**Hand-over after the visit: therapy laser on a cart**

The customer is a chain of physiotherapy clinics that runs its own machines and repairs them with its own technicians. They want a therapy laser on a cart that works over an area of skin by itself, so the therapist no longer stands there moving a probe. Small sore points are still treated by hand with the same machine. We expect to build 250 a year.

What they need:

- **Lying patients:** beam straight down, skin 850 to 1,250 mm above the floor, 400 mm in from the couch's edge. The couches leave 160 mm free underneath.
- **Seated patients:** level beam, 1,200 to 1,500 mm high.
- **Light:** 808 and 905 nm, at least 2.5 W together, from 200 mm off the skin, on a spot at least 45 mm across. The light must not come to a focus anywhere outside the machine.
- **Scanning:** a patch of 200 x 200 mm without moving the cart, with the spot travelling at 100 mm/s.
- **Power failure:** nothing may sink onto the patient.
- **Moving it:** one person, under 65 kg, parked within 1.3 x 0.55 m. Staff lift the rear over door sills, with up to 270 N.
- **Supply:** 230 V through a standard C13 lead, 200 W. Medical equipment to IEC 60601-1. It is a Class 4 laser, so the treatment room's door contact must stop it.
- **Cleaning:** wiped with disinfectant between patients, with no loose cables round the treatment head or what carries it.
- **Repair:** on site with hand tools. Play that comes with wear must be taken out there too.

The maker is a usual medical-equipment firm: machining, sheet metal, welding, painting and electronics in house, and suppliers for castings, forgings, mouldings, extrusions, printed parts, springs, rubber, glass and optics.

---

## What the couch and the chair ask

With the beam straight down, the window sits 127 mm below the head's pitch axis and the skin 200 mm below that. The axis must therefore stand between 1,177 and 1,577 mm. A patch of ±100 mm at 327 mm needs ±17° both ways. The base goes under the couch, so it stays below 160 mm and the column stands behind the couch's edge.

Estimated masses are 7.3 kg for arm, yoke and head, and 16 kg for all that the column lifts.

## Choices that set the layout

| Question | Taken | Rejected |
|---|---|---|
| Reaching both heights | 300 mm lift plus an arm that tilts 43° | Lift alone: 400 mm of stroke. The moving cover would come down to about 30 mm over the box at the column's foot, a trap for hands and feet |
| Moving the spot | The whole head rolls and pitches | Two mirrors: 42 mm past the lenses the beams are 50 mm wide, which at 45° needs a 71 mm mirror, the second is larger, and the head must still be aimed at a seated patient |
| Holding the head | Yoke with one arm, 40 mm deep | Fork with two: another 40 mm, on the side under the arm |
| Tilting the arm | Self-locking actuator on a crank | Gas spring: friction alone holds the aim, and a nudge moves it |

The pitch axis is 572 mm from the shoulder pivot. It covers 1,069 to 1,775 mm in height.

## Three beams with no focus outside

Each source spreads by 25° behind a 40 mm lens. In the lens's focus it would give a parallel beam of 2 x 40 x tan 12.5° = 17.7 mm, and three of these on a 16 mm radius leave gaps between them. To fill a circle of 45 mm, each patch must reach 20.1 mm from its own middle.

The sources therefore stand 27 mm from their lenses, 13 mm inside the focus. With the window 200 mm off the skin, the lens is 207 mm away and each patch has a radius of tan 12.5° x (27 + 207 x 13/40) = 20.9 mm. Together they lie within 2 x (16 + 20.9) = 74 mm. The beams spread as if from a point 27 x 40/13 = 83 mm behind the lens, which is inside the head. Half of each source's length sits in the block, which cools it. A black tube between block and bezel sets the distance and shuts the beams in.

## Four axes and what drives them

**Lift.** Two nested aluminium tubes run on acetal slides. At full height the slides are 127 mm apart, middle to middle. The arm's moment of about 30 N m puts 30/0.127 = 236 N on each. Weight (160 N) and friction (2 x 236 x 0.2 = 94 N) ask about 250 N. The worm motor gives 2 N m at 225 rpm. On a Tr16 x 4 screw that is 15 mm/s and, at a third efficiency, about 1,000 N. Screw and worm lock themselves.

**Tilt.** The arm asks about 25 N m. The 80 mm crank has its shortest lever, 69 mm, with the arm up, where 1,500 N gives 104 N m. A current limit holds it to 85 N m. The stroke used is 80 x (sin 30° + sin 13°) = 58 mm of 60. At the limit the 20 mm pin carries about 1.3 kN, or 5 MPa in its two 7 mm bushes.

**Roll and pitch.** The head weighs about 1 kg, some 40 mm off its axis: 0.4 N m. Both axes use a NEMA 17 stepper and a 16:80 belt. The belt's 26 N on a 25.5 mm radius allows 0.65 N m steady. Spring-applied brakes hold 5 x 0.3 = 1.5 N m without current. Roll turns in two 25 x 42 x 9 bearings 50 mm apart, pitch in two 15 x 24 x 5. Absolute encoders read both.

## Lifting it over a sill

The handle slopes with the console by 33°, so the 270 N acts 30 mm behind the upper edge of its feet. That is 8 N m, or about 400 N in each of the two M6 screws, 10 mm below that edge. A steel bracket inside the console takes this into the welded tower, past the plastic case.

## Pieces at 250 a year

Wide open covers are vacuum-formed, which asks for draft and one open side. Covers with bosses, ribs or fitted seams are moulded. Metal parts need no tools of their own, except the extrusions' dies.

| Pieces | Material | Process |
|---|---|---|
| Base, tower, fork | Steel S235 | Laser-cut, bent, welded, painted |
| Column foot | Steel S235 | Laser-cut, seat milled, zinc-plated |
| Column tubes, optical block | Aluminium 6063-T6 | Extruded, sawn, machined, anodised |
| Neck, roll housing, yoke frame, handle | Aluminium 6061-T6 | Milled |
| Spindle, pitch housing, bezel | Aluminium 6061-T6 | Turned |
| Pivot pin; trunnion | 42CrMo4; stainless 303 | Turned |
| Arm's spine plates | Aluminium 5052-H32 | Laser-cut, bent |
| Slides | Acetal | Milled |
| Deck, skirt, rear cover | ABS V0 | Vacuum-formed |
| Front shroud | ABS | Vacuum-formed |
| Shroud sides; tower sides | ABS; ABS V0 | Routed sheet |
| Foot box | ABS V0 | Moulded |
| Canopy, arm cover, shoulder caps, console, holster | ABS | Moulded |
| Yoke, head and handpiece shells | PC-ABS | Moulded |
| Lens tube; head inlay; lamp lenses | PA12; resin; PETG | Printed |
| Column lips | Rubber | Extruded, cut |

The V0 grade encloses mains wiring and supply. Castors, motors, actuator, bearings, belts, lenses, laser modules, screen and medical supply are bought.

## Cables through the joints

No joint that a cable crosses turns endlessly, so there are no slip rings. The harness hangs in a loop behind the column and follows a groove in the neck to the driver board in the arm. From there two cables pass through the hollow spindle (16 mm), and one of them goes on through the trunnion (10 mm) to the head. The handpiece's cable would hang almost to the floor, where a castor can catch it. Nine coiled turns take up 9 x 2 x 3.14 x 20 = 1,130 mm of it and keep it about 0.37 m up. Two relays in series cut motors and lasers. Stop button and door contact act on each relay's coil separately.

## Building and opening it

Base, column and fork come first, then the tower. The arm is finished on the bench with wrist and head, then pinned into the fork, where its harness plugs into a coupling. Four screws free the shroud and its side panels. Each slide is in two halves on oversize holes: technicians push them against the tube and tighten them again as they wear.

## Verdicts

- **Lying patients:** met; skin from 742 to 1,448 mm, and at least 490 mm ahead of the shroud and 455 mm ahead of the door plug over the range asked. The deck is 142 mm high there.
- **Seated patients:** met, 1,069 to 1,775 mm.
- **Light:** size of the spot not yet shown; 200 mm off the skin, three overlapping patches of 42 mm fill the 45 mm asked without a gap, but at 24° instead of 25° their radius is 20.0 mm, under the 20.1 mm needed. The supplier must guarantee the spread. Sources give both wavelengths and total 3 x 1.1 = 3.3 W; power at the skin to be tested. The spreading beams have no focus outside the machine. Small points get a handpiece of 1.1 W, whose focus is to be checked.
- **Scanning:** met for lying patients; at 30°/s the slowest spot, 258 mm from the roll axis, moves at 135 mm/s. Missed for seated patients straight ahead, where the beam runs too close to the roll axis for 100 mm/s. The cart must stand beside them, with the head turned sideways and aimed a few degrees down, as ±17° about level would enter the corner barred at +15°. Would that suit the clinics?
- **Power failure:** met; all four axes lock or brake. The lift screw's slope of 4/(3.14 x 14) = 0.09 stays under the friction of 0.2, the actuator holds 3,500 N against 25/0.069 = 360 N, and the brakes 1.5 N m against 0.4.
- **Mass:** about 55 kg, to be weighed.
- **Parked size:** met, 1.13 m with the handpiece's cable, and 475 mm with castors swung out.
- **Sill lift:** strength to be tested at 270 N. That force lifts the rear only if the centre of mass lies within 270 x 0.74/540 = 0.37 m of the front castors, which is to be worked out; if not, weight must move forward.
- **Supply:** 230 V met, through a C14 inlet for the C13 lead; the 200 W are the supply's output, so its draw from the mains is to be measured. At full output it exceeds 200 W, so the controller runs lift and tilt one at a time.
- **Standards, door stop:** missed for stability, as the first weak spot shows; the rest is to be tested.
- **Cleaning:** met for cables round head and arm, missed behind the column. The harness's loop would lie open in the gap there, so two rubber lips on the tower cover it, to about 1 mm from the outer tube. But the lips end 1,005 mm up, and at full height the two cables enter the column's back panel at 950 + 245 = 1,195 mm, so 190 mm of them lie open above the tower. A flat cover on the column's back must close over them, and the model that follows doesn't have it. With the column raised, 11 mm also stay open beside the inner tube. A thin finger fits in there and can be caught as the column comes down, so a guard must close this gap too. The tilt pivot has no seal, so it must not be soaked. Whether ABS and PC-ABS withstand the clinics' disinfectants is to be tested.
- **Repair:** met. Both slides can be reset with hand tools. For the upper one the fork would have to come off with the arm, so the top plate has openings over its screws, used with the column lowered. The two front ones also let in a blade to push the halves and a feeler strip to set their play. Worn tilt bushes are drawn out with a screw puller from the service kit, once the arm is off its pin. The laser modules are cemented into their block and changed with it. The head's glued emblem is split at the seam, so that it needn't be prised off to open the head.

Weak spots, all still open:

- With castors braked and swung inward, a sideways push of 540 x 0.15/1.5 = 54 N at 1.5 m tips the cart. Using the full 550 mm width would give only 67 N. Stability is missed. It needs side feet that come down with the brakes and fold out for treatment as far as IEC 60601-1's push test asks, not just a no-pushing sign. Their reach, hinges and link to the brakes have to be worked out, and the model that follows doesn't have them.
- Rolled past +15° and pitched past -70°, the head would hit the canopy. Only the controller bars that corner, so a stop that works without it has to be devised.
- The lift's motor can push with 1,150 N at its bridge's current limit, where 250 N are asked. The controller therefore runs it only while a pedal is held, and stops it at 400 N on the way up and at 100 N on the way down, where the weight adds 160 N. The currents that answer to these forces are to be found by test, and the therapist must still watch while it is set. A second limit must hold if the controller fails. Tilting down, the arm can press with (85 + 25)/0.57 = 190 N at the head; it needs the pedal and a force limit too.

Next:

1. Work out the side feet against tipping.
2. Then the cover over the column's cables, the guard, stop and limits named above, the centre of mass, the supplier's guarantee of the beams' spread, the clinics' answer on scanning and every test still open. Release waits for both steps.

design.py (build123d, millimetres) builds the pieces and their assembly, and ends with product, the parts list, where each made piece names the folder of its shop programs. Part 1 of 5:

FILE: design.py
"""Robotic therapy laser on a cart: lifting column, tilting arm, and a head that rolls and pitches."""

import math
from bisect import bisect
from functools import cache
from itertools import accumulate

from build123d import *


ADD, CUT, KEEP = Mode.ADD, Mode.SUBTRACT, Mode.INTERSECT
X, Y, Z = Vector(1, 0, 0), Vector(0, 1, 0), Vector(0, 0, 1)
SIDES = (-1, 1)  # holster side, far side
PITCHES = {2.5: 0.45, 3: 0.5, 4: 0.7, 5: 0.8, 6: 1, 8: 1.25, 10: 1.5, 22: 1.5}
CLEAR = {2.5: 2.9, 3: 3.4, 4: 4.5, 5: 5.5, 6: 6.6, 8: 9, 10: 10.5, 22: 22.5}
PILOT = {2.9: 2.3, 3.5: 2.8, 4.2: 3.3}  # cores for thread-forming screws

# ---- Axes
LIFT_X, LIFT_RANGE = -46, (-55, 245)
PIVOT = Vector(-122, 0, 1190)
TILT, TILT_RANGE = 16, (-43, 0)  # the arm's own x axis below level, so its nose is raised. With the column right down, its tail stays 34 over the console
NOSE, NOSE_DROOP = (-378, 0, 222), 8  # the roll axis in the arm
ROLL_RANGE, PITCH_RANGE = (-180, 45), (-115, 70)
PITCH_X, BEAM_Z = -160, 34  # pitch axis and beam, from the nose
CONSOLE_AT, CONSOLE_SLOPE = (15, 0, 1035), 33
ARM = Pos(PIVOT) * Rot(0, TILT, 0)
WRIST_IN_ARM = Pos(NOSE) * Rot(0, -NOSE_DROOP, 0)
WRIST = ARM * WRIST_IN_ARM
CONSOLE = Pos(CONSOLE_AT) * Rot(0, CONSOLE_SLOPE, 0)

# ---- Base. Outlines are corners (x, y, radius).
DECK_TOP, DECK_APEX, DECK_RADIUS, DECK_T = 144, -110, 1750, 5
DECK = [(298, 0, 500), (244, 222, 14), (-110, 237, 4000), (-420, 226, 500), (-500, 212, 28), (-500, 146, 24), (-210, 96, 16)]
DISCS = [(-247, 171, 42), (-309, 175, 28), (-367, 180, 20)]  # x, y, diameter
FORMED_WALL = 3
SKIRT_LEVEL, SKIRT_TAPER = 100, 14
SKIRT = [(288, 0, 500), (236, 212, 20), (-110, 215, 4000), (-420, 216, 500), (-492, 204, 24), (-492, 153, 22), (-194, 112, 14)]
SKIRT_FLAT, SKIRT_BELLY, SKIRT_STEPS = 81, 73, (-368, 122)
FRAME_Z, FRAME_T = 84, 8
FRAME_TOP = FRAME_Z + FRAME_T
CASTORS = [(x, side * 175) for x in (-435, 185) for side in SIDES]

# ---- Foot box, shroud and tower
BOX_X, BOX_Y, BOX_Z, BOX_WALL, BOX_DRAFT = (-146, -1), 87, (132, 307), 3, 1.5
BOX_WINDOW = (58, 179)  # half width, top
COLUMN = (55, 115, 8)  # depth, width, corner radius
SHROUD_Z, SHROUD_BACK, SHROUD_Y, SHROUD_DRAFT = (490, 1186), -12, 87, 1.5
SHROUD_FRONT = [(-122, 440), (-121, 570), (-121, 700), (-124, 800), (-132, 885), (-146, 990), (-161, 1063), (-175, 1125), (-184, 1186), (-186, 1240)]
SHROUD_GROOVE = [(-177, 1215), (-157, 1040)]  # its floor
SLOT_Y, SLOT_BOTTOM = 20.5, 1146
CHEEK = [(-184, 1186), (-175, 1234, 60), (-132, 1274, 48), (-12.6, 1207, 8), (-12.3, 1186)]
SHROUD_SIDE = [(-16, 491), (-44, 491, 2), (-119, 770, 900), (-74, 1056, 4), (-128, 1117, 300), (-172, 1186, 2), (-160, 1232, 2), (-10, 1170, 2), (-10, 1148, 10), (-16, 1132, 10)]
SHROUD_SIDE_T = 4
SHROUD_SCREWS = [(-56, 565), (-73, 1009)]
REAR_FOOT, REAR_LEAN, REAR_HEIGHT, REAR_Y, REAR_DRAFT = (5, 0, 142.5), 6.5, 694, 81, 1
REAR_BACK = [(130, 70), (165, 236), (186, 362), (201, 470), (210, 560), (212, 652), (204, 743), (187, 825), (168, 880)]
TOWER_SIDE = [(1, 142), (55, 137.5, 2), (122, 440, 900), (76, 692, 4), (174, 817, 3.5), (182, 817, 2), (216, 875, 2), (1, 1014.5, 2)]
TOWER_SIDE_T, TOWER_SIDE_FLOOR = 10, 3.5
TOWER_SWEEP = [(-12, 125), (24, 125), (106, 500, 780), (32, 730, 200), (-12, 795)]
TOWER_TRIANGLE = [(-12, 968), (156, 862, 4), (-12, 797)]
TOWER_SCREWS = [(20, 928), (114, 873)]

# ---- Arm, in its own frame at the pivot
LOOP_Z = 329
CANOPY = [  # x, half width, underside, top, widest line
    (-736, 5, 326, 333, LOOP_Z), (-732, 17, 322, 338, LOOP_Z), (-722, 33, 319, 341, LOOP_Z), (-703, 51, 318, 343, LOOP_Z), (-673, 69, 317, 344, LOOP_Z), (-630, 85, 316, 346, LOOP_Z),
    (-575, 94, 313, 349, LOOP_Z), (-500, 100, 304, 353, LOOP_Z), (-440, 102, 288, 355, 315), (-382, 103, 268, 353, 292), (-330, 103, 268, 348, 281), (-235, 102, 268, 335, 279),
    (-140, 100, 256, 314, 267), (-30, 96, 219, 277, 230), (60, 91, 168, 236, 179), (140, 85, 117, 185, 128), (198, 80, 87, 140, 98), (223, 73, 83, 114, 93)]
CANOPY_WALL, LOOP_WALL, LINER_X, LINER_Z = 4, 3.5, -513, LOOP_Z - 0.4  # the loop is hollow, with a liner under it
LOOP = [(-716, 0, 30), (-670, 54, 110), (-590, 72, 160), (-528, 72, 14)]  # the opening
RIBS_Y = (14, 43, 70)
RIB = [(-520, 313), (-470, 313, 80), (-410, 268, 30), (-383, 268)]
LAMP = (-278, 92, 273, 290)  # middle, length, underside, top
EYEBROW = [(-374, 250), (-374, 279), (-340, 290, 60), (-222, 290, 160), (-166, 265), (-166, 250)]  # a shallow recess round each lamp
EYEBROW_FLOOR = [(-380, 101.6), (-160, 99.5), (-160, 110), (-380, 110)]
COVER_RIM = [(-420, 266), (-300, 268), (-225, 270), (-140, 262), (-30, 227), (60, 176), (140, 125), (205, 93), (240, 77)]
COVER_WALL = 3
TROUGH = [  # x, underside, half width there, half width at the rim, corner radius
    (-358, 214, 46, 70, 30), (-350, 204, 56, 82, 26), (-332, 200, 62, 89, 20), (-290, 198, 66, 92, 14), (-200, 190, 70, 92, 10), (-119, 168, 72, 91, 10), (-67, 144, 71, 89, 10), (-19, 116, 69, 87, 10),
    (25, 93, 65, 85, 10), (70, 85, 61, 82, 10), (130, 83, 60, 78, 9), (175, 82, 62, 74, 7), (216, 81, 62, 66, 5)]
BELLY = [  # x, underside, half width, half width at the rim
    (-382, 194, 46, 57), (-376, 176, 52, 68), (-367, 169, 56, 74), (-358, 165, 59, 77), (-348, 158, 63, 77), (-322, 155, 65, 76), (-240, 152, 66, 74), (-170, 153, 66, 72), (-135, 160, 62, 68), (-112, 176, 48, 56)]
VENTS = [(-299, 50), (-266, 46), (-233, 40)]  # x at the keel, half length
ROOT_R = 40  # the yoke's round root

# ---- Yoke and head, from the nose
SHELL_WALL = 2.5
YOKE_TOP = -26.5
YOKE = [(-208, -52, -16, 18), (-202, -58, -12, 29), (-188, -63, -12, 35), (-150, -66.5, -12, 37), (-90, -64, -12, 37), (-40, -55, -12, 36), (-16, -46, -8, 33), (-6, -38, -6, 26)]  # x, underside, top of its oval, half width
ROOT_X = (-64, 5)
BEZEL_X, BEZEL_R, APERTURE_R = (-287, -276), 43, 34
BARREL = [(-276, -9, 77, 43), (-240, -15, 87, 49), (-196, -17, 95, 53), (-150, -17, 97, 54), (-112, -17, 90, 50), (-90, -14, 78, 40), (-81, -4, 60, 22)]  # x, underside, top, half width
JOWL = [(-209, -18, 58, 59), (-190, -19, 70, 62), (-165, -19, 75, 63), (-125, -19, 75, 61), (-99, -19, 70, 53), (-86, -16, 56, 37)]  # it begins with a step, behind the vents
JAW = [(-262, -17, 0, 36), (-246, -18, 12, 48), (-222, -19, 20, 56), (-196, -19, 22, 59)]
KEEL = [(-297, -21, -16, 6), (-288, -22, -12, 18), (-268, -22, -4, 35), (-230, -22, 8, 50), (-180, -22, 12, 59), (-130, -22, 10, 58), (-101, -22, 4, 49), (-89, -21, -4, 34)]
BLISTER = [(-183, -8, 12, 62), (-176, -13, 31, 65), (-160, -15, 49, 67), (-138, -15, 62, 68), (-122, -8, 61, 66), (-113, 0, 50, 62)]
BROW = [(-245, 81, 3), (-243, 64, 4), (-203, 81, 1.5)]  # the recess round the top front screw
BROW_FLOOR = Plane((-243, 81, 12.5), z_dir=(-0.42, 1.15, 1))
HEAD_SCREWS = [(-104, 60), (-110, -10), (-233, -10), (-238, 75)]
HEAD_VENTS = [(-224, 26, 24), (-222, 35, 20), (-220, 44, 16), (-218, 53, 12)]  # x, z, length

# ---- Console, in its own sloping frame at the front of its seam
CASE_L, CASE_Y, CASE_WALL, TRAY_Z = 302, 122, 3, -24
CASE_SIDE = [(0, 0), (2, 60, 5), (18, 80, 20), (54, 117, 18), (228, 82, 120), (298, 38, 8), (CASE_L, 0)]
CASE_FRONT = [(CASE_Y, 0), (121.2, 46), (115, 72), (88, 124)]
TRIM_PARTING, TRIM_DEPTH = 14, 21
TRIM = [(9, 0), (311.75, 0), (312, TRIM_PARTING), (311.5, 42, 4), (245, 38, 20), (212, 26, 20), (10, 26, 4), (8, TRIM_PARTING)]
CUP_TOP, CUP_BOTTOM, CUP_WALL = TRIM_PARTING + 6, -141, 3.5
CUP = [(85, -4, 5), (198, -4, 5), (198, -54, 16), (174, -72, 14), (114, -72, 14), (85, -44, 20)]  # from the case's side
CUP_FOOT = [(90, -9, 10), (158, -9, 10), (158, -49, 12), (144, -63, 12), (111, -63, 12), (90, -44, 14)]
CUP_BLEND = [(50, -10), (50, -19), (90, -46), (90, -10)]  # from the bar into the cup
HANDLE_X, HANDLE_Y, HANDLE_Z = (313, 348), 140, (7, 43)
GRIP_T, FOOT_Y, FOOT_W, FOOT_X, FOOT_TOP = 15, 103, 18, 292, 27  # the grip leaves 31 for the fingers; two feet reach into the case
HANDPIECE_Y = -40
HANDPIECE = [(CUP_BOTTOM + CUP_WALL - 0.1, 106, 136, 15), (-100, 106, 145, 16), (-40, 118, 165, 17), (CUP_TOP, 141, 196, 18.5), (38, 148, 208.8, 22), (58, 160, 226, 25), (76, 176, 238, 22), (92, 212, 240, 13)]  # z, front, back, half width


# ---- Ways of drawing
def tan(degrees):
    return math.tan(math.radians(degrees))


def polar(radius, degrees):
    return radius * math.cos(math.radians(degrees)), radius * math.sin(math.radians(degrees))


def rim(corners):
    """A closed wire through corners (x, y) or (x, y, radius)."""
    points, stops, edges = [Vector(*c[:2]) for c in corners], [], []
    for k, corner in enumerate(corners):
        here = points[k]
        a, b = (points[k - 1] - here).normalized(), (points[(k + 1) % len(points)] - here).normalized()
        radius, half = corner[2] if len(corner) > 2 else 0, math.radians(a.get_angle(b)) / 2
        reach = radius / math.tan(half)
        stops.append((here + a * reach, here + (a + b).normalized() * (radius / math.sin(half) - radius), here + b * reach) if reach > 1e-6 else (here,))
    for k, stop in enumerate(stops):
        if len(stop) == 3:
            edges.append(Edge.make_three_point_arc(*stop))
        edges.append(Edge.make_line(stop[-1], stops[(k + 1) % len(stops)][0]))
    return Wire(edges)


def outline(corners):
    face = Face(rim(corners))
    return face if face.normal_at().Z > 0 else -face


def mirrored(half):
    """The corners of one side (y >= 0), and those of the other."""
    return [*half, *[(c[0], -c[1], *c[2:]) for c in half[::-1] if c[1]]]


def rectangle(x0, x1, y0, y1, radius=0):
    return [(x0, y0, radius), (x1, y0, radius), (x1, y1, radius), (x0, y1, radius)]


def inset(corners, by):
    """The same outline, smaller all round."""
    points, out = [Vector(*c[:2]) for c in corners], []
    hand = math.copysign(1, sum(points[k - 1].cross(p).Z for k, p in enumerate(points)))
    for k, corner in enumerate(corners):
        a, b = (points[k] - points[k - 1]).normalized(), (points[(k + 1) % len(points)] - points[k]).normalized()
        moved = points[k] + Z.cross(a + b) * (hand * by / (1 + a.dot(b)))
        radius = corner[2] if len(corner) > 2 else 0
        out.append((moved.X, moved.Y, radius and max(radius - by * math.copysign(1, a.cross(b).Z * hand), 0.5)))
    return out


def prism(corners, z0, z1, plane=Plane.XY):
    return Solid.extrude(plane.offset(z0) * outline(corners), plane.z_dir * (z1 - z0))


def across(corners, y0, y1):
    """An outline (x, z), from y0 to y1."""
    return prism(corners, -y1, -y0, Plane.XZ)


def block(x0, x1, y0, y1, z0, z1):
    return Solid.make_box(x1 - x0, abs(y1 - y0), z1 - z0, Plane((x0, min(y0, y1), z0)))


def tapered(corners, z0, z1, degrees, plane=Plane.XY, level=None):
    """An outline that is true at level (or z0), and narrows by its draft toward z1."""
    way, level = math.copysign(tan(degrees), (z1 - z0) * degrees), z0 if level is None else level
    return Solid.make_loft([plane.offset(z) * rim(inset(corners, (z - level) * way)) for z in (z0, z1)], True)


def rod(at, along, d, length, draft=0):
    plane = Plane(Vector(at), z_dir=Vector(along))
    return Solid.make_cone(d / 2, d / 2 - length * tan(draft), length, plane) if draft else Solid.make_cylinder(d / 2, length, plane)


def holes(places, along, d, depth):
    add([rod(at, along, d, depth) for at in places], mode=CUT)


def blind_threads(places, along, d, depth):
    holes(places, along, d, depth)
    holes(places, along, d - PITCHES[d], depth + 3 * PITCHES[d])


def countersinks(places, along, d, depth):
    holes(places, along, CLEAR[d], depth)
    add([rod(at, along, 2.24 * d, 0.62 * d, 45) for at in places], mode=CUT)


def cored(places, d, room):
    """Pins for thread-forming screws, which run on to the wall behind their bosses."""
    return [solid for at in places for solid in rod(Vector(at) - Z * 0.5, Z, PILOT[d] + 0.15, 11.4 * PILOT[d], 0.5).intersect(room).solids()]


def turned(profile):
    """Revolves corners (radius, z) about z."""
    revolve(Plane.XZ * outline(profile), Axis.Z)


def between(table, at):
    """The second column of a table, at a value of the first."""
    k = min(max(bisect([row[0] for row in table], at), 1), len(table) - 1)
    (a, u), (b, v) = table[k - 1][:2], table[k][:2]
    return u + (v - u) * (at - a) / (b - a)


def even(rows, count):
    """Rows at even steps, on curves that pass through the given ones and never overshoot them."""
    steps = [math.hypot(b[0] - a[0], max(abs(v - u) for u, v in zip(a[1:], b[1:]))) for a, b in zip(rows, rows[1:])]
    rates = [[(v - u) / h for u, v in zip(a, b)] for a, b, h in zip(rows, rows[1:], steps)]
    slopes = [rates[0], *([2 * p * q / (p + q) if p * q > 0 else 0 for p, q in zip(a, b)] for a, b in zip(rates, rates[1:])), rates[-1]]
    out = []
    for i in range(count):
        s, k = i * sum(steps) / (count - 1), 0
        while k < len(steps) - 1 and s > steps[k]:
            s, k = s - steps[k], k + 1
        t, h = s / steps[k], steps[k]
        out.append([(1 + 2 * t) * (1 - t) ** 2 * a + t * (1 - t) ** 2 * h * p + t * t * (3 - 2 * t) * b + t * t * (t - 1) * h * q for a, b, p, q in zip(rows[k], rows[k + 1], slopes[k], slopes[k + 1])])
    return out


def arch(x, y0, y1, base, high, n, draft=2.5):
    """Half an oval across x, from y1 over to y0. n: 2 is an ellipse, 6 nearly square. It leans in from its base by the draft."""
    y, half = (y0 + y1) / 2, (y1 - y0) / 2
    lean = min(tan(draft) * abs(high), 0.6 * half)
    turns = [k * math.pi / 200 for k in range(201)]
    rise = [math.sin(t) ** (2 / n) if 0 < k < 200 else 0 for k, t in enumerate(turns)]
    fine = [Vector(x, y + (half - lean * r) * math.copysign(abs(math.cos(t)) ** (2 / n), math.cos(t)), base + high * r) for t, r in zip(turns, rise)]
    run = [0, *accumulate((b - a).length for a, b in zip(fine, fine[1:]))]
    spots = [(bisect(run, s := run[-1] * k / 12) - 1, s) for k in range(1, 12)]
    points = [fine[0], *(fine[i] + (fine[i + 1] - fine[i]) * ((s - run[i]) / (run[i + 1] - run[i])) for i, s in spots), fine[-1]]
    ways = [Vector(0, -lean, way * high).normalized() * (run[-1] / 12) for way in (1, -1)]
    return Edge.make_spline(points, ways, parameters=list(range(13)), scale=False)


def dome(rows, n, wall=0, ends=(1, 1), count=14):
    """Half a lofted body on z = 0, through rows (x, y0, y1, height). With wall: the room in it. An end marked 0 stays open."""
    rows = even(rows, count)
    if wall:
        near = [(rows[max(k - 1, 0)], rows[min(k + 1, count - 1)]) for k in range(count)]
        thick = [[wall * min(math.hypot(1, (b[i] - a[i]) / (b[0] - a[0])), 1.8) for i in (1, 2, 3)] for a, b in near]
        rows = [[r[0], r[1] + t[0], r[2] - t[1], r[3] - t[2]] for r, t in zip(rows, thick)]
        rows[0][0] -= 0 if ends[0] else 1
        rows[-1][0] += 0 if ends[1] else 1
    base = -1 if wall else 0
    body = Solid.make_loft([Wire([arch(x, y0, y1, base, high - base, n), Edge.make_line((x, y0, base), (x, y1, base))]) for x, y0, y1, high in rows])
    first, last = rows[0][0] + (wall if ends[0] else -9), rows[-1][0] - (wall if ends[1] else -9)
    return body.intersect(across([(first + 0.1, -2), (last - 0.1, -2), (last - 2.1, 90), (first + 2.1, 90)], -300, 300)).solids()[0]


def strip(points, t, radius):
    """The section of bent sheet: points along one face, with its thickness to their left."""
    spots, near, far = [Vector(*p) for p in points], [], []
    for k, here in enumerate(spots):
        a, b = (spots[max(k, 1)] - spots[max(k, 1) - 1]).normalized(), (spots[min(k + 1, len(spots) - 1)] - spots[min(k + 1, len(spots) - 1) - 1]).normalized()
        there, turn = here + Z.cross(a + b) * (t / (1 + a.dot(b))), a.cross(b).Z
        near.append((here.X, here.Y, 0 if abs(turn) < 1e-6 else radius + t * (turn > 0)))
        far.append((there.X, there.Y, 0 if abs(turn) < 1e-6 else radius + t * (turn < 0)))
    return near + far[::-1]


def grid(xs, ys, z=0):
    return [(x, y, z) for x in xs for y in ys]


def level(places, z):
    return [(x, y, z) for x, y, *_ in places]


def both(value, middle=0):
    return middle - value, middle + value


def facing(at, along, x_dir=None):
    """The place whose z points along."""
    return Location(Plane(origin=Vector(at), x_dir=None if x_dir is None else Vector(x_dir), z_dir=Vector(along)))


def shell(skin, room):
    """A moulding: its outer body, less the room that the core leaves in it."""
    with BuildPart() as moulding:
        add(skin)
        add(room, mode=CUT)
    return moulding.part


# ---- Base covers
def deck_height(x, below=0):
    return DECK_TOP - DECK_RADIUS + math.sqrt((DECK_RADIUS - below) ** 2 - (x - DECK_APEX) ** 2)


def under_deck(below):
    """All that lies this far under the deck's crown."""
    arc = Edge.make_three_point_arc(*[(x, deck_height(x, below)) for x in (-570, DECK_APEX, 380)])
    sides = Wire.make_polygon([arc @ 1, (380, 20), (-570, 20), arc @ 0], close=False)
    return Solid.extrude(Plane.XZ.offset(-300) * Face(Wire([arc, *sides.edges()])), Y * -600)


DECK_OPENING = mirrored([(116, 79.5, 4), (3, 79.5, 3.5), (3, BOX_Y + 1.5, 4), (BOX_X[0] - 1.5, BOX_Y + 1.5, 8)])
DECK_EDGE, DISC_T = 2, 1
SKIRT_FLANGE, CASTOR_HOLE = inset(mirrored(DECK), 2.5), 25


def on_deck(x, y):
    """The place on the deck's crown, with z square to it."""
    normal = Vector(x - DECK_APEX, 0, deck_height(x) - DECK_TOP + DECK_RADIUS).normalized()
    return Plane(Vector(x, y, deck_height(x)), Y.cross(normal), normal)


def make_deck():
    with BuildPart() as deck:
        extrude(outline(mirrored(DECK)), DECK_TOP + 10)
        add(under_deck(0), mode=KEEP)
        fillet(deck.faces().sort_by(SortBy.AREA).filter_by(GeomType.CYLINDER)[-1].edges(), DECK_EDGE)
        add(under_deck(DECK_T), mode=CUT)
        extrude(outline(DECK_OPENING), DECK_TOP + 10, mode=CUT)
    return deck.part


def skirt_body(wall):
    """The tub inside this much wall: arched in the middle, and stepped up over the castors."""
    front, rear = SKIRT_STEPS
    fall = (rear - front) ** 2 / 8 / DECK_RADIUS
    floor = [(-540, 170), (-540, SKIRT_FLAT), (front, SKIRT_FLAT, 4), (front + 10, SKIRT_BELLY - fall - 2, 14), ((front + rear) / 2, SKIRT_BELLY + fall - 3, DECK_RADIUS - 200),
             (rear - 10, SKIRT_BELLY - fall - 2, 14), (rear, SKIRT_FLAT, 4), (350, SKIRT_FLAT), (350, 170)]
    with BuildPart() as tub:
        add(tapered(inset(mirrored(SKIRT), wall / math.cos(math.radians(SKIRT_TAPER))), 146, 56, SKIRT_TAPER, level=SKIRT_LEVEL))
        add(across(inset(floor, wall), -300, 300), mode=KEEP)
        floors = [f for f in tub.faces() if abs(f.normal_at().Y) < 1e-6 and f.center().Z < 90 and f.normal_at().Z < -0.3]
        fillet([e for f in floors for e in f.edges() if sum(any(e.is_same(other) for other in g.edges()) for g in floors) == 1], 6 - wall)
    return tub.part


def make_skirt():
    with BuildPart() as skirt:
        extrude(outline(SKIRT_FLANGE), DECK_TOP + 10)
        add(under_deck(DECK_T + FORMED_WALL), mode=CUT)
        add(skirt_body(0))
        add(under_deck(DECK_T), mode=KEEP)
        add(skirt_body(FORMED_WALL), mode=CUT)
        holes([(x, y, SKIRT_FLAT - 1) for x, y in CASTORS], Z, CASTOR_HOLE, 8)
        holes([(x, y, SKIRT_FLAT - 1) for x, y in SKIRT_SCREWS], Z, 7, 8)
        holes(level(DECK_BOSSES, FRAME_Z), -Z, *SKIRT_ACCESS)
    return skirt.part


SKIRT_SCREWS = [(x, side * y) for x, y in ((-459, 178), (210, 120)) for side in SIDES]
SKIRT_ACCESS = (11, 32)  # diameter and depth of the driver's way to the deck's screws
BOX_SCREWS = [(-92, side * 44) for side in SIDES]
BOX_FRONT_SCREW = 219


def leaning(origin, x_dir, z_dir):
    return Plane(Vector(origin), Vector(x_dir).normalized(), Vector(z_dir).normalized())


BOX_FRONT = leaning((BOX_X[0], 0, BOX_Z[0]), -Y, (-1, 0, tan(BOX_DRAFT)))  # x across, y up the wall, z out


@cache
def foot_box_halves():
    plan = rectangle(*BOX_X, -BOX_Y, BOX_Y, 9)
    with BuildPart() as skin:
        add(tapered(plan, *BOX_Z, BOX_DRAFT))
        fillet(skin.edges().group_by(Axis.Z)[-1], 4.2)
    with BuildPart() as room:
        add(tapered(inset(plan, BOX_WALL), BOX_Z[0] - 1, BOX_Z[1] - BOX_WALL, BOX_DRAFT, level=BOX_Z[0]))
        add(tapered(column_outline(1), BOX_Z[1] - 5, BOX_Z[1] + 1, 2, level=BOX_Z[1]))
        half, top = BOX_WINDOW
        add(prism([(-half - 1, BOX_Z[0] - 1), (half + 1, BOX_Z[0] - 1), (half, top, 7), (-half, top, 7)], BOX_X[0] - 1, BOX_X[0] + 10, Plane.YZ))
        add([rod((x, y, BOX_Z[1] - 5), Z, CLEAR[4] + 0.5, 6) for x, y in BOX_SCREWS])
    return skin.part, room.part


def make_foot_box():
    with BuildPart() as box:
        add(shell(*foot_box_halves()))
        holes([BOX_FRONT.from_local_coords((0, BOX_FRONT_SCREW - BOX_Z[0], 1))], -BOX_FRONT.z_dir, CLEAR[4] + 0.5, 6)
    return box.part


def column_outline(more):
    depth, width, radius = COLUMN
    return inset(rectangle(LIFT_X - depth / 2, LIFT_X + depth / 2, -width / 2, width / 2, radius), -more)


# ---- Shroud and tower covers
def hood(profile, open_x, half, draft, wall, past=0, radius=11, crown=5):
    """A U-shaped cover's body inside this much wall: its face follows the profile (x, z), and it is open at open_x."""
    way = math.copysign(1, open_x - profile[0][0])
    line = Edge.make_spline([(x, 0, z) for x, z in profile])
    stations = [(line @ (k / 16)) + (line % (k / 16)).cross(Y) * (-way * wall) for k in range(17)]
    back, wide = open_x + way * (past + 20), half + 12
    sections = [Wire([Edge.make_three_point_arc((p.X + way * crown * 1.4, -wide, p.Z), p, (p.X + way * crown * 1.4, wide, p.Z)),
                      *Wire.make_polygon([(p.X + way * crown * 1.4, wide, p.Z), (back, wide, p.Z), (back, -wide, p.Z), (p.X + way * crown * 1.4, -wide, p.Z)], close=False).edges()]) for p in stations]
    with BuildPart() as body:
        add(Solid.make_loft(sections))
        add(prism(mirrored([(open_x + way * past, half - wall + past * tan(draft)), (open_x - way * 220, half - wall - 220 * tan(draft))]), stations[0].Z + 5, stations[-1].Z - 5), mode=KEEP)
        fillet([e for e in body.edges().sort_by(SortBy.LENGTH)[-4:] if abs(e.center().X - open_x - way * past) > 20], radius - wall)
    return body.part


def shroud_body(wall, past=0):
    (top_x, top), (low_x, low) = SHROUD_GROOVE
    with BuildPart() as body:
        add(hood(SHROUD_FRONT, SHROUD_BACK, SHROUD_Y, SHROUD_DRAFT, wall, past))
        add(Solid.make_loft([Plane.XY.offset(z) * rim(inset(mirrored([(x, half, 6), (x - 30, half + 36)]), -wall)) for x, z, half in ((top_x, top, 27), (low_x, low, 18))], True), mode=CUT)
    return body.part


def side_plane(side, x, half, draft):
    """The drafted side of a cover that is this wide at x: its x and y are nearly the robot's x and z, as seen from the holster side."""
    return leaning((0, side * (half - x * tan(draft)), 0), (1, side * tan(draft), 0), (side * tan(draft), -1, 0))


def on_shroud(side, x, z, out=0):
    return shroud_plane(side).from_local_coords((x, z, -side * out))


REAR = Pos(REAR_FOOT) * Rot(0, REAR_LEAN, 0)  # the rear cover stands square to the deck's slope


def tower_plane(side):
    return side_plane(side, 0, REAR_Y, -REAR_DRAFT)


def shroud_plane(side):
    return side_plane(side, SHROUD_BACK, SHROUD_Y, SHROUD_DRAFT)


def on_tower(side, x, z, out=0):
    return tower_plane(side).from_local_coords((x, z, -side * out))


def outward(on, side):
    return on(side, 0, 0, 1) - on(side, 0, 0)


NECK_SLOT = [(-SLOT_Y, SHROUD_Z[1] + 30), (-SLOT_Y, SLOT_BOTTOM, 19), (SLOT_Y, SLOT_BOTTOM, 19), (SLOT_Y, SHROUD_Z[1] + 30)]


def make_front_shroud():
    with BuildPart() as shroud:
        add(shroud_body(0))
        add(block(-250, 0, -100, 100, SHROUD_Z[0], SHROUD_Z[1] - 0.3), mode=KEEP)  # a seam under the caps
        add(shroud_body(FORMED_WALL, 5), mode=CUT)
        add(prism(NECK_SLOT, -220, -150, Plane.YZ), mode=CUT)
        for side in SIDES:
            holes([on_shroud(side, x, z, 1) for x, z in SHROUD_SCREWS], -outward(on_shroud, side), 5.5, 6)
    return shroud.part


def shroud_side(way):
    """Lies on z = 0, with its show face toward way."""
    with BuildPart() as panel:
        extrude(outline(SHROUD_SIDE), SHROUD_SIDE_T, dir=Z * way)
        chamfer(panel.edges().group_by(Axis.Z)[-1 if way > 0 else 0], 0.8)
        holes([(x, z, way * SHROUD_SIDE_T) for x, z in SHROUD_SCREWS], Z * -way, 5, SHROUD_SIDE_T)
        holes([(x, z, way * SHROUD_SIDE_T) for x, z in SHROUD_SCREWS], Z * -way, 9, 2)
    return panel.part


def make_shroud_side_left():
    return shroud_side(1)


def make_shroud_side_right():
    return shroud_side(-1)


CHEEK_WALL = 2.5
CHEEK_SCREWS = [(y, 1192) for y in (38, 64)]


@cache
def cheek_halves():
    """The far one of the two caps that close the shoulder."""
    base = SHROUD_Z[1]

    def body(wall, drop):
        profile = inset([(CHEEK[0][0] - 0.4, base - 3), *CHEEK[1:-1], (CHEEK[-1][0], base - 3)], wall)
        plan = [(SHROUD_BACK + 9, SHROUD_Y + 9 * tan(SHROUD_DRAFT)), (-212, SHROUD_Y - 200 * tan(SHROUD_DRAFT)), (-212, SLOT_Y), (SHROUD_BACK + 9, SLOT_Y)]
        step = inset(CHEEK, 6 + wall)
        with BuildPart() as ledge:  # beside the slot
            add(across([(-200, base - 2), (step[0][0] - 0.4, base - 2), *step[1:3], (step[3][0] + 12, step[3][1] - 7), (0, 1300), (-200, 1300)], 0, 40))
            add(tapered(rectangle(-220, 20, 5, 29 + wall), base - 3, 1310, -1.5, level=base), mode=KEEP)
        with BuildPart() as cap:
            add(across([(profile[0][0], base - drop), *profile[1:-1], (profile[-1][0], base - drop)], 0, 100))
            add(tapered(inset(plan, wall), base - 2, base + 90, 1.5, level=base), mode=KEEP)
            fillet([e for e in cap.edges() if e.bounding_box().size.Y < 6 and e.center().Z > base + 1 and e.center().Y > 60], 7 - wall)
            add(ledge.part, mode=CUT)
        return cap.part

    with BuildPart() as room:
        add(body(CHEEK_WALL, 1))
        add(across([(-165.5, base - 1), (-164.5, 1200, 41), (-131.3, 1244, 31), (-17.5, base - 1)], SLOT_Y - 2, SLOT_Y + 7))  # the fork's cheek fills this
    return body(0, 0), room.part


def make_shoulder_cap_right():
    with BuildPart() as cap:
        add(shell(*cheek_halves()))
        holes([(SHROUD_BACK + 1, y, z) for y, z in CHEEK_SCREWS], -X, CLEAR[3] + 0.4, 7)
    return cap.part


def make_shoulder_cap_left():
    return mirror(make_shoulder_cap_right(), Plane.XZ)


REAR_SCREWS = [(50, 250), (76, 560)]  # under the side panels


def rear_body(wall, past=0):
    with BuildPart() as body:
        add(REAR.inverse() * hood(REAR_BACK, 0, REAR_Y, REAR_DRAFT, wall, past + 20))
    return body.part


def make_rear_cover():
    with BuildPart() as cover:
        add(rear_body(0))
        add(block(0, 250, -100, 100, 0, REAR_HEIGHT), mode=KEEP)
        add(rear_body(FORMED_WALL, 5), mode=CUT)
        for side in SIDES:
            seats = [REAR.inverse() * facing(on_tower(side, x, z), outward(on_tower, side)) for x, z in REAR_SCREWS]
            countersinks([seat.position for seat in seats], -Plane(seats[0]).z_dir, 3, 5)
        holes([(190, 0, CORD_Z)], -X, 12.5, 70)
    return cover.part


CORD_Z = 400  # where the handpiece's cable comes in


MAGNET_POCKET = (10.1, 2)  # magnets hold the panel's tail on the heads of the rear cover's screws


def tower_side(way):
    """Lies on z = 0, with its show face toward way."""
    top, floor = way * TOWER_SIDE_T, way * TOWER_SIDE_FLOOR
    with BuildPart() as panel:
        extrude(outline(TOWER_SIDE), TOWER_SIDE_T, dir=Z * way)
        add(tapered(TOWER_SWEEP, floor, top + way, -30), mode=CUT)
        add(prism(TOWER_TRIANGLE, way * 6, top + way), mode=CUT)
        holes([(x, z, top) for x, z in TOWER_SCREWS], Z * -way, 5, TOWER_SIDE_T)
        holes([(x, z, top) for x, z in TOWER_SCREWS], Z * -way, 9, TOWER_SIDE_T - 4)
        holes(level(REAR_SCREWS, 0), Z * way, *MAGNET_POCKET)
    return panel.part


def make_tower_side_left():
    return tower_side(1)


def make_tower_side_right():
    return tower_side(-1)


# ---- Arm covers
CANOPY_ROWS = even(CANOPY, 44)
COVER_BOSSES = [(-358, 48, 307), (140, 48, 143)]  # x, y, seat on the spine's tabs: the rear screws hold the cover too
RIM_SCREW = (-366, 73, 263.5)  # it holds the cover's nose
INNER_WALL = [(-382.4, 73), (-361, 73), (-346, 84), (-346, 101)]  # it stands over the cover's rim, where that draws in from the canopy
SPINE_Y, SPINE_T, TAB = 29, 3, 14


@cache
def canopy_room():
    sections = []
    for k, (x, half, low, top, mid) in enumerate(CANOPY_ROWS):
        if -560 < x:
            a, b = CANOPY_ROWS[k - 1], CANOPY_ROWS[min(k + 1, len(CANOPY_ROWS) - 1)]
            inner, high = half - 4.2, top - CANOPY_WALL * min(math.hypot(1, (b[3] - a[3]) / (b[0] - a[0])), 1.5) - mid
            legs = Wire.make_polygon([(x, -inner, mid), (x, -inner - 2, mid - 70), (x, inner + 2, mid - 70), (x, inner, mid)], close=False)
            sections.append(Wire([arch(x, -inner, inner, mid, high, 3.4), *legs.edges()]))
    with BuildPart() as room:
        add(Solid.make_loft(sections))
        add(across([(-513.5, 0), (220.5, 0), (211, 400), (-509.5, 400)], -120, 120), mode=KEEP)
        add(loop_opening(1, LOOP_WALL), mode=CUT)
    return room.solid()


def loop_opening(way, wall=0):
    """It flares upward (1) or downward (-1) from its narrowest line."""
    steps = [(0, 0), (3, 0.5), (7, 2.2), (10.5, 5.5), (13.5, 9.5), *([(17, 15), (21, 23), (26, 34)] if way > 0 else [(17, 12.5), (22, 14.5), (30, 15.5)])]
    return Solid.make_loft([Plane.XY.offset(LOOP_Z + way * z * (1 - wall / 30)) * rim(inset(mirrored(LOOP), -more - wall)) for z, more in steps])


def canopy_body(rows, wall=0):
    return Solid.make_loft([Wire([arch(x, wall - half, half - wall, mid, top - wall - mid, 3.2), arch(x, wall - half, half - wall, mid, low + wall - mid, 3.6, 4)]) for x, half, low, top, mid in rows])


def under_loop(top, draft, back=LINER_X):
    return tapered(rectangle(-780, back, -130, 130), 280, top, draft, level=LOOP_Z)


@cache
def loop_bodies():
    """The canopy's whole outer body, and the room in its loop."""
    with BuildPart() as skin:
        add(canopy_body(CANOPY_ROWS))
        add(across([(-760, 0), (220, 0), (222.5, 93), (214, 400), (-760, 400)], -120, 120), mode=KEEP)
        add([loop_opening(way) for way in SIDES], mode=CUT)
    with BuildPart() as room:
        add(canopy_body(even([(x + LOOP_WALL * math.exp((CANOPY[0][0] - x) / 25) - 1, *row) for x, *row in [(-734.5, 12, 323.5, 336, LOOP_Z), *CANOPY[2:8], (-480, 101, 299, 354, 326)]], 18), LOOP_WALL))
        add(under_loop(380, 1.5), mode=KEEP)
        add([loop_opening(way, LOOP_WALL) for way in SIDES], mode=CUT)
    return skin.part, room.part


@cache
def loop_liner_halves():
    """The underside of the loop."""
    skin, room = loop_bodies()
    with BuildPart() as liner:
        add(skin)
        add(under_loop(LINER_Z, -1.5, LINER_X - 0.2), mode=KEEP)
    return liner.part, room


def make_loop_liner():
    return shell(*loop_liner_halves())


@cache
def canopy_halves():
    """Gives the outer body, the room under it, and the ribs and bosses that hang down out of that room."""
    with BuildPart() as skin:
        add(loop_bodies()[0])
        add(under_loop(LINER_Z, 1.5), mode=CUT)
    middle, length, _, lamp_top = LAMP
    with BuildPart() as room:
        add([canopy_room(), loop_bodies()[1]])
        add([tapered(rectangle(middle - length / 2, middle + length / 2, side * 102 - 13, side * 102 + 13), 250, lamp_top, 2, level=lamp_top) for side in SIDES])
        for side in SIDES:
            add(tapered([(x, side * y) for x, y in EYEBROW_FLOOR], 240, 300, 1, level=282).intersect(across(EYEBROW, -120, 120)).solids())

    with BuildPart() as ribs:
        for y in RIBS_Y:
            for side in SIDES:
                add(tapered(rectangle(-511, -382, side * y - 1.1, side * y + 1.1), 360, 220, 0.5, level=268))
        for inner, outer in zip(RIBS_Y, RIBS_Y[1:]):  # the bulkhead's stiffeners
            for side in SIDES:
                add(tapered(rectangle(-392, -382, *both(1, side * (inner + outer) / 2)), 360, 220, 0.5, level=268))
        add(across([*RIB, (-370, 268), (-370, 380), (-520, 380)], -100, 100), mode=KEEP)
        add(tapered(rectangle(-383.4, -381.4, -95, 95), 360, 226, 0.5, level=226))  # bulkhead, with a tongue round the yoke's root
        add([prism([(side * 41, 220), (side * 41.8, 269), (side * 110, 269), (side * 110, 220)], -390, -370, Plane.YZ) for side in SIDES], mode=CUT)
        add(WRIST_IN_ARM * rod((-30, 0, 0), X, 2 * ROOT_R + 4, 60), mode=CUT)
        for x, y, z in COVER_BOSSES:
            for side in SIDES:
                add(rod((x, side * y, z), Z, 8.4, 110, -0.5))
                add(cored([(x, side * y, z)], 4.2, Pos(0, 0, 1) * canopy_room()), mode=CUT)
        x, y, _ = RIM_SCREW
        for side in SIDES:
            add((tapered(strip([(u, side * v) for u, v in INNER_WALL][::side], 2, 3), 360, 220, 0.5, level=268) - under_rim(-0.6)).solids())
            add((rod((x, side * y, 260), Z, 5.1, 110, -0.5) - under_rim()).solids())
            add(cored([(x, side * y, RIM_SCREW[2] + 1)], 2.9, Pos(0, 0, 1) * canopy_room()), mode=CUT)
        add(Pos(0, 0, 2) * canopy_room(), mode=KEEP)
    return skin.part, room.part, ribs.part


def make_canopy():
    skin, room, ribs = canopy_halves()
    with BuildPart() as canopy:
        add(skin)
        add(room, mode=CUT)
        add(ribs)
    return canopy.part


def make_lamp_lens():
    _, length, low, top = LAMP
    with BuildPart() as lens:
        loft([Plane.XY * outline(rectangle(-length / 2 + 0.3, length / 2 - 0.3, -3, 3, 2)), Plane.XY.offset(top - low) * outline(rectangle(-length / 2 + 1, length / 2 - 1, -3, 0.5, 1))], ruled=True)
    return lens.part


def under_rim(drop=0):
    line = Edge.make_spline([(x, z - drop) for x, z in COVER_RIM])
    sides = Wire.make_polygon([line @ 1, (COVER_RIM[-1][0], 20), (COVER_RIM[0][0], 20), line @ 0], close=False)
    return Solid.extrude(Plane.XZ.offset(-140) * Face(Wire([line, *sides.edges()])), Y * -280)


def cover_body(wall):
    """A flat-bottomed trough, and the round belly that holds the roll drive."""
    def section(x, low, keel, half, radius, top):
        lean = (half - keel) / max(top - low, 25)
        return Plane.YZ.offset(x) * rim([(y * side, z, r) for side, order in ((1, 1), (-1, -1)) for y, z, r in [(keel - wall, low, radius), (keel - wall + lean * (top + 30 - low), top + 30, 0)][::order]])

    def lifted(rows):
        near = [(rows[max(k - 1, 0)], rows[min(k + 1, len(rows) - 1)]) for k in range(len(rows))]
        return [[r[0], r[1] + wall * min(math.hypot(1, (b[1] - a[1]) / (b[0] - a[0])), 1.6), *r[2:]] for r, (a, b) in zip(rows, near)]

    trough = Solid.make_loft([section(x, low, keel, half, radius - wall, between(COVER_RIM, x)) for x, low, keel, half, radius in lifted(even(TROUGH, 26))])
    belly = Solid.make_loft([section(x, low, half - 8, top, half - 9 - wall + 4, 268) for x, low, half, top in lifted(even(BELLY, 22))])
    with BuildPart() as body:
        add(trough.intersect(across([(TROUGH[0][0] + wall + 4, 180), (TROUGH[0][0] + wall + 4, 20), (210 - wall, 20), (219 - wall, 320), (TROUGH[0][0] + wall + 0.5, 320)], -130, 130)).solids())
        add(belly.intersect(across([(BELLY[0][0] + wall + 7, 100), (BELLY[-1][0] - wall - 5, 100), (BELLY[-1][0] - wall - 0.5, 320), (BELLY[0][0] + wall + 0.5, 320)], -130, 130)).solids())
    return body.part


NECK_OPENING = (-24, 119, 15.5)


@cache
def arm_cover_halves():
    bosses = [(x, side * y, z - SPINE_T) for x, y, z in COVER_BOSSES[1:] for side in SIDES]
    ears = [(RIM_SCREW[0], side * RIM_SCREW[1], RIM_SCREW[2]) for side in SIDES]
    with BuildPart() as skin:
        add(cover_body(0))
        add([rod(at, Z, 9, 6, -2) for at in ears])
        add(under_rim(), mode=KEEP)
        add([rod(at, -Z, 7, 40, -0.7) for at in ears], mode=CUT)
        add([rod((x, y, z), -Z, 15, z - between(COVER_RIM, x) + 9, -0.7) for x, y, z in bosses])
        add([rod((x, y, z - 3), -Z, 10, 150, -0.7) for x, y, z in bosses], mode=CUT)
    with BuildPart() as room:
        add(cover_body(COVER_WALL))
        add([rod(at, -Z, 15, 150, -0.7) for at in bosses], mode=CUT)
        add([rod((x, y, z + 6), -Z, 12, 50, -0.7) for x, y, z in ears], mode=CUT)
        add([rod((x, y, z + 1), -Z, 4.6, 5) for x, y, z in bosses] + [rod((x, y, z + 6), -Z, CLEAR[3], 7) for x, y, z in ears])
        add(tapered(rectangle(*NECK_OPENING[:2], -NECK_OPENING[2], NECK_OPENING[2], 3), 150, 70, 1, level=100))
        for x, half in VENTS:
            add(tapered([(x + 14, -half), (x - 2, 0, 60), (x + 14, half), (x + 19, half), (x + 3, 0, 56), (x + 19, -half)], 194, 145, 1.5, level=165))
        notch = [(-ROOT_R - 4, 300), (-ROOT_R - 2, NOSE[2] - ROOT_R - 2, ROOT_R + 1), (ROOT_R + 2, NOSE[2] - ROOT_R - 2, ROOT_R + 1), (ROOT_R + 4, 300)]
        add(prism(notch, -390, -364, Plane.YZ))
    return skin.part, room.part


def make_arm_cover():
    return shell(*arm_cover_halves())


# ---- Yoke and head shells: x forward to back, y up, z out from the seam
SEAM = Rot(90, 0, 0)  # the left halves in the wrist's frame; the right halves are their mirror images


def lugs(places, d, top):
    return [rod((x, y, -2), Z, d, top + 2, -0.7) for x, y in places]


YOKE_SCREWS = [(-199, -48), (-60, -53), (-8, 30)]  # from the far side
YOKE_MOUNTS, YOKE_Y = [(-125, -33.5), (-80, -33.5)], 22  # into the frame's edge
HOUSING_D = 36  # round the pitch bearings


@cache
def yoke_bodies():
    def body(wall):
        (front, back), top = ROOT_X, YOKE_TOP - wall
        with BuildPart() as half:
            add(dome(YOKE[:-1] + [(YOKE[-1][0] - wall, *YOKE[-1][1:])], 2.8, wall, count=20))
            add(dome([(front - 8, -ROOT_R - 6, ROOT_R - 4, ROOT_R - 2), (-30, -ROOT_R - 2, ROOT_R - 1, ROOT_R - 1), (-14, -ROOT_R, ROOT_R, ROOT_R), (back, -ROOT_R, ROOT_R, ROOT_R)], 2, wall, (1, 0), 8))
            add(tapered([(-230, top), (front + wall, top, 3), (front + wall + 2, 60), (-230, 60)], -3, 50, -0.8, level=0), mode=CUT)  # room for the head
        return half.part

    with BuildPart() as room:
        add(body(SHELL_WALL))
        add(rod((PITCH_X, YOKE_TOP + 2, 0), -Y, HOUSING_D + 1, 8))
    return body(0), room.part


def screwed(skin, room, places, heads, seat, boss):
    """One half of a pair of shells. With heads it takes the screws' heads, else their threads; behind a seat its bosses are cored from outside."""
    with BuildPart() as outer:
        add(skin)
        if seat:
            add([rod((x, y, seat), Z, 6, 70, -0.6) for x, y in places], mode=CUT)
    with BuildPart() as inner:
        add(room)
        add(lugs(places, boss, 70), mode=CUT)
        add([rod((x, y, -1), Z, 3.3 if heads else PILOT[2.9] + 0.1, seat + 1.5, 0.6) for x, y in places] if seat else cored(level(places, 0), 2.9, room))
    return outer.part, inner.part


def flipped(halves):
    return tuple(half.mirror(Plane.XY) for half in halves)


def yoke_left_halves():
    return screwed(*yoke_bodies(), YOKE_SCREWS, False, 0, 6.5)


def yoke_right_halves():
    skin, room = screwed(*yoke_bodies(), YOKE_SCREWS, True, 4, 9)
    with BuildPart() as outer:
        add(skin)
        add([rod((x, y, YOKE_Y + 3), Z, 6, 30, -0.6) for x, y in YOKE_MOUNTS], mode=CUT)
    with BuildPart() as inner:
        add(room)
        add([rod((x, y, YOKE_Y), Z, 9, 30, -1) for x, y in YOKE_MOUNTS], mode=CUT)
        add([rod((x, y, YOKE_Y - 1), Z, CLEAR[3], 4.5) for x, y in YOKE_MOUNTS])
    return flipped((outer.part, inner.part))


def make_yoke_cover_left():
    return shell(*yoke_left_halves())


def make_yoke_cover_right():
    return shell(*yoke_right_halves())


CHASSIS_SCREW, CHASSIS_Y, CHASSIS_SEAT = (-154, 1), 26, 58

@cache
def head_bodies():
    def under_bezel(wall):
        """The chin passes under it."""
        return tapered(rectangle(-320, BEZEL_X[1] + wall, BEAM_Z - BEZEL_R - 0.3 - wall, 20), -2, 60, -1, level=0)

    def brow(wall):
        return tapered(inset(BROW, -wall), 0, 60, -1.5, level=25).split(BROW_FLOOR.offset(-wall))

    with BuildPart() as skin:
        add(dome(BARREL, 2.05))
        add(dome(JOWL, 5))
        add(dome(KEEL, 5))
        add(dome(JAW, 5, count=8))
        add(dome(BLISTER, 7, count=10))
        add([under_bezel(0), brow(0)], mode=CUT)
        add(rod((*CHASSIS_SCREW, CHASSIS_SEAT), Z, 6.5, 20, -1), mode=CUT)
    with BuildPart() as room:
        add(dome([(-289, -22, -12, 17), *KEEL[2:]], 5, SHELL_WALL))
        add(under_bezel(SHELL_WALL), mode=CUT)
        add(tapered([(-294, -19), (-283, -19.3), (-283, -13.2), (-294, -17)], -1, 18, 1).intersect(across([(-296, -2), (-280, -2), (-280, 20), (-296, 3)], -30, 0)).solids())  # cores the chin
        add(dome(BARREL, 2.05, SHELL_WALL, (0, 1)))
        add(dome(JOWL, 5, SHELL_WALL))
        add(dome(JAW, 5, SHELL_WALL, count=8))
        add(dome(BLISTER, 7, SHELL_WALL, count=10))
        add(brow(SHELL_WALL), mode=CUT)
        add([tapered(rectangle(x - length / 2, x + length / 2, y - 2.2, y + 2.2, 1.8), 30, 66, 1, level=52) for x, y, length in HEAD_VENTS])
        add(rod((*CHASSIS_SCREW, CHASSIS_Y), Z, 8, 45, -1.5), mode=CUT)
        add(rod((*CHASSIS_SCREW, CHASSIS_Y - 1), Z, 3.8, CHASSIS_SEAT - CHASSIS_Y + 1.5, 0.3))
        add(rod((PITCH_X, -24, 0), Y, HOUSING_D + 3, 12))
    return skin.part, room.part


def head_left_halves():
    return screwed(*head_bodies(), HEAD_SCREWS, True, 4, 9)


def head_right_halves():
    return flipped(screwed(*head_bodies(), HEAD_SCREWS, False, 10, 9))


def make_head_inlay_left():
    """Half the violet crest on the head. It is split at the seam, so that the head opens."""
    def barrel(more):
        rows = even([(x, low - more, top + more, half + more) for x, low, top, half in BARREL], 14)
        return Solid.make_loft([Wire([arch(x, y0, y1, 0, way * half, 2.05) for way in SIDES]) for x, y0, y1, half in rows])

    with BuildPart() as inlay:
        add(barrel(1.7))
        add(across(mirrored([(-236, 7, 3), (-214, 8, 4), (-208, 22, 6), (-172, 27, 10), (-178, 0, 40)]), 70, 110), mode=KEEP)
        add(barrel(0.1), mode=CUT)
        add(block(-240, -168, 60, 120, 0.05, 40), mode=KEEP)
    return inlay.part


def make_head_inlay_right():
    return mirror(make_head_inlay_left(), Plane.XY)


def make_head_shell_left():
    return shell(*head_left_halves())


def make_head_shell_right():
    return shell(*head_right_halves())


# ---- Console
CASE_SCREWS = [(x, y, z) for x, z in ((22, 52), (274, 24)) for y in both(104)]  # where tray and top meet
TRAY_SCREWS = grid((45, 205, 238), both(58), TRAY_Z + CASE_WALL)  # the last four also hold the handle's bracket
TRAY_CABLES, TRAY_CABLE_D, TRAY_SPRUE = [(36, 0), (197, -16)], 30, (125, 0, TRAY_Z)
MAIN_BOARD, MAIN_HOLES = (100, 100), (45, 45)  # sizes of the boards and half pitches of their holes
LASER_BOARD, LASER_HOLES = (76, 60), (34, 21)
MAIN_AT = Pos(125, 0, TRAY_Z + 11)
TRAY_VENTS = grid(range(100, 160, 10), both(96), TRAY_Z + CASE_WALL + 1)  # for air
BUZZER_AT = (18, -16)  # under the main board
TRAY_VENTS += [(MAIN_AT.position.X + BUZZER_AT[0] + x, BUZZER_AT[1] + y, TRAY_Z + CASE_WALL + 1) for x, y in [(0, 0), *(polar(8, angle) for angle in range(0, 360, 60))]]
SCREEN, SCREEN_MODULE = (126, 184), (100, 165)  # 7 inch touch screen: cover glass, and the display behind it
TRIM_SCREWS = [(40, 13), (250, 13)]


def slope(a, b, at):
    """The face of the console's top between two corners of its side view, this far along."""
    along = Vector(b[0] - a[0], 0, b[1] - a[1])
    return leaning(Vector(a[0], 0, a[1]) + along * at, along, along.cross(Y))


SCREEN_FACE, KEY_FACE, FRONT_FACE = slope(*CASE_SIDE[3:5], 0.47), slope(*CASE_SIDE[4:6], 0.6), slope(*CASE_SIDE[:2], 0.6)
STOP_AT, KEY_AT, STANDBY_AT = Location(KEY_FACE) * Pos(0, 66), Location(KEY_FACE) * Pos(0, 14), Location(FRONT_FACE) * Pos(0, 86)


def corners_of(place, half, z=0):
    return [place * Pos(at) for at in grid(both(half[0]), both(half[1]), z)]


def trim_place(side):
    """The case's side wall, which leans in by 1 degree."""
    return Pos(0, side * CASE_Y, 0) * Rot(side, 0, 0)


def case_body(wall):
    front = [(y * side, z) for side, order in ((1, 1), (-1, -1)) for y, z in [(CASE_Y + 5 * tan(1), -5), *CASE_FRONT[1:]][::order]]
    side = [(-1 / 6, -5), *CASE_SIDE[1:-1], (CASE_L + 0.5, -5)]
    with BuildPart() as body:
        add(across(inset(side, wall), -130, 130))
        add(prism(inset(front, wall), -10, CASE_L + 10, Plane.YZ), mode=KEEP)
        add(tapered(inset(rectangle(1.5, 50, -70, 70, 12), wall), 50, 112 - wall, 5))  # the hump over the screen
        add(block(-20, 350, -140, 140, -10, -1 if wall else 0), mode=CUT)
    return body.part


@cache
def console_top_halves():
    x, _, z = SCREEN_FACE.origin
    with BuildPart() as room:
        add(case_body(CASE_WALL))
        add([rod(at, Z, 7.5, 45, -0.6) for at in CASE_SCREWS], mode=CUT)
        add(cored(CASE_SCREWS, 3.5, case_body(CASE_WALL)))
        add(tapered(rectangle(*both(SCREEN_MODULE[0] / 2 + 2, x), *both(SCREEN_MODULE[1] / 2 + 2), 2), z - 25, z + 20, 3, level=z))
        add([tapered(rectangle(CASE_L - 12, CASE_L + 5, *both(FOOT_W / 2 + 0.8, side * FOOT_Y)), -1, FOOT_TOP + 0.5, 1.5, level=FOOT_TOP) for side in SIDES])  # for the handle's feet
    return case_body(0), room.part


def make_console_top():
    with BuildPart() as top:
        add(shell(*console_top_halves()))
        for place in (STOP_AT, KEY_AT, STANDBY_AT):
            add(place * rod((0, 0, 1), -Z, 16.5, 6), mode=CUT)
        for side in SIDES:
            add([trim_place(side) * rod((x, side, z), Y * -side, 4, 6) for x, z in TRIM_SCREWS], mode=CUT)
    return top.part


@cache
def console_tray_halves():
    plan, floor = rectangle(0, CASE_L, -CASE_Y, CASE_Y), TRAY_Z + CASE_WALL
    posts = [p.position for p in corners_of(MAIN_AT, MAIN_HOLES)]
    towers = [rod(at, -Z, 12, at[2] - floor + 1, -0.8) for at in CASE_SCREWS]
    with BuildPart() as skin:
        add(tapered(plan, 0, TRAY_Z, 8))
        fillet(skin.edges().group_by(Axis.Z)[0], 4)
        add(towers)
        add([tapered(rectangle(CASE_L - CASE_WALL, CASE_L, *both(FOOT_W / 2 + 0.8, side * FOOT_Y)), 0, HANDLE_Z[0] - 0.5, 3) for side in SIDES])  # these close the notches under the handle's feet
        add([rod((x, y, z - 3), -Z, 7.6, 80, -0.6) for x, y, z in CASE_SCREWS], mode=CUT)
    with BuildPart() as room:
        add(tapered(inset(plan, CASE_WALL), 1, floor, 8, level=0))
        add(towers + [rod(at, -Z, 6, 10, -1) for at in posts], mode=CUT)
        add([rod((x, y, z + 0.5), -Z, 4, 4) for x, y, z in CASE_SCREWS] + [rod(at + Z, -Z, PILOT[2.9], 9.7) for at in posts])
        add([rod((x, y, z + 1), -Z, CLEAR[5] + 0.5, 5) for x, y, z in TRAY_SCREWS] + [rod((x, y, floor + 1), -Z, TRAY_CABLE_D, 5, 3) for x, y in TRAY_CABLES])
        add([rod(at, -Z, 5, 5, 2) for at in TRAY_VENTS])
    return skin.part, room.part


def make_console_tray():
    return shell(*console_tray_halves())


TRIM_SIDE = Plane.XZ  # its z points out from the holster's side
STYLUS_X = 100  # where the stylus stands


def trim_bar(wall=0):
    """The violet bar along the holster's side of the case, inside this much wall."""
    with BuildPart() as bar:
        add(tapered(inset(TRIM, wall), -bool(wall), TRIM_DEPTH + 1, 1.2, TRIM_SIDE, 0))
        add(prism(inset([(9, -2), (9, 50), (-TRIM_DEPTH + 9, 50), (-TRIM_DEPTH, TRIM_PARTING), (-TRIM_DEPTH + 3, -2)], wall), 0, 330, Plane.YZ), mode=KEEP)
    return bar.part


def trim_pocket(*kept):
    with BuildPart() as pocket:
        add(trim_bar(CASE_WALL))
        add([rod((x, 0, z), -Y, 7, 25, -0.7) for x, z in TRIM_SCREWS], mode=CUT)
        if kept:
            add(list(kept), mode=CUT)
        add([rod((x, 0.5, z), -Y, PILOT[3.5] + 0.15, 17, 0.5) for x, z in TRIM_SCREWS])
    return pocket.part


@cache
def holster_halves():
    """Gives the outer body, the cup's room, and the bar's pockets, which a slide forms."""
    def cup(wall, top):
        def plan(z):
            share = (z - TRIM_PARTING) / (CUP_BOTTOM - TRIM_PARTING)
            return inset([[u + (v - u) * share for u, v in zip(a, b)] for a, b in zip(CUP, CUP_FOOT)], wall)
        return Solid.make_loft([Plane.XY.offset(z) * rim(plan(z)) for z in (top, CUP_BOTTOM + wall)], True)

    with BuildPart() as skin:
        add(cup(0, TRIM_PARTING))
        fillet(skin.edges().group_by(Axis.Z)[0], 7)
        add(tapered(CUP, TRIM_PARTING, CUP_TOP, 3))
        add(trim_bar())
        add([tapered(CUP_BLEND, TRIM_PARTING, z, degrees) for z, degrees in ((0.4, 6), (CUP_TOP - 0.3, 12))])
    with BuildPart() as room:
        add(cup(CUP_WALL, 44))
        add(tapered(rectangle(103, 141, *both(12, HANDPIECE_Y), 8), CUP_BOTTOM - 1, CUP_BOTTOM + 5, -3))
    with BuildPart() as pockets:
        add(trim_pocket(tapered(rectangle(CUP[0][0] + 0.5, CUP[1][0] - 0.5, -5, 50), 4.5, 25, -1.5, TRIM_SIDE)))
        add(Solid.make_loft([TRIM_SIDE.offset(out) * rim(rectangle(front, back, low, top)) for out, front, back, low, top in ((15, 50.6, 85, 3.7, 16.8), (37.5, 83.6, 84.7, 4.1, 16.4))], True))  # under the blend
    return skin.part, room.part, pockets.part


def make_holster():
    skin, room, pocket = holster_halves()
    with BuildPart() as holster:
        add(skin)
        add([room, pocket], mode=CUT)
    return holster.part


@cache
def side_trim_halves():
    return tuple(part.mirror(Plane.XZ) for part in (trim_bar(), trim_pocket()))


def make_side_trim():
    with BuildPart() as trim:
        add(shell(*side_trim_halves()))
        holes([(STYLUS_X, 9, 30)], -Z, 8.2, 34)
    return trim.part


HANDLE = mirrored([(HANDLE_X[1], HANDLE_Y, 10), (HANDLE_X[0], HANDLE_Y, 5), (HANDLE_X[0], FOOT_Y + FOOT_W / 2, 7.2), (FOOT_X, FOOT_Y + FOOT_W / 2, 3.2), (FOOT_X, FOOT_Y - FOOT_W / 2, 3.2), (HANDLE_X[1] - GRIP_T, FOOT_Y - FOOT_W / 2, 9)])
HANDLE_SCREWS, HANDLE_EDGE = [(FOOT_X, side * FOOT_Y, (HANDLE_Z[0] + FOOT_TOP) / 2) for side in SIDES], 3


def make_handle():
    with BuildPart() as handle:
        add(prism(HANDLE, *HANDLE_Z))
        fillet(handle.edges().group_by(Axis.Z)[0] + handle.edges().group_by(Axis.Z)[-1], HANDLE_EDGE)
        add(block(FOOT_X, HANDLE_X[0], *both(HANDLE_Y), FOOT_TOP, HANDLE_Z[1]), mode=CUT)
        blind_threads(HANDLE_SCREWS, X, 6, 16)
    return handle.part
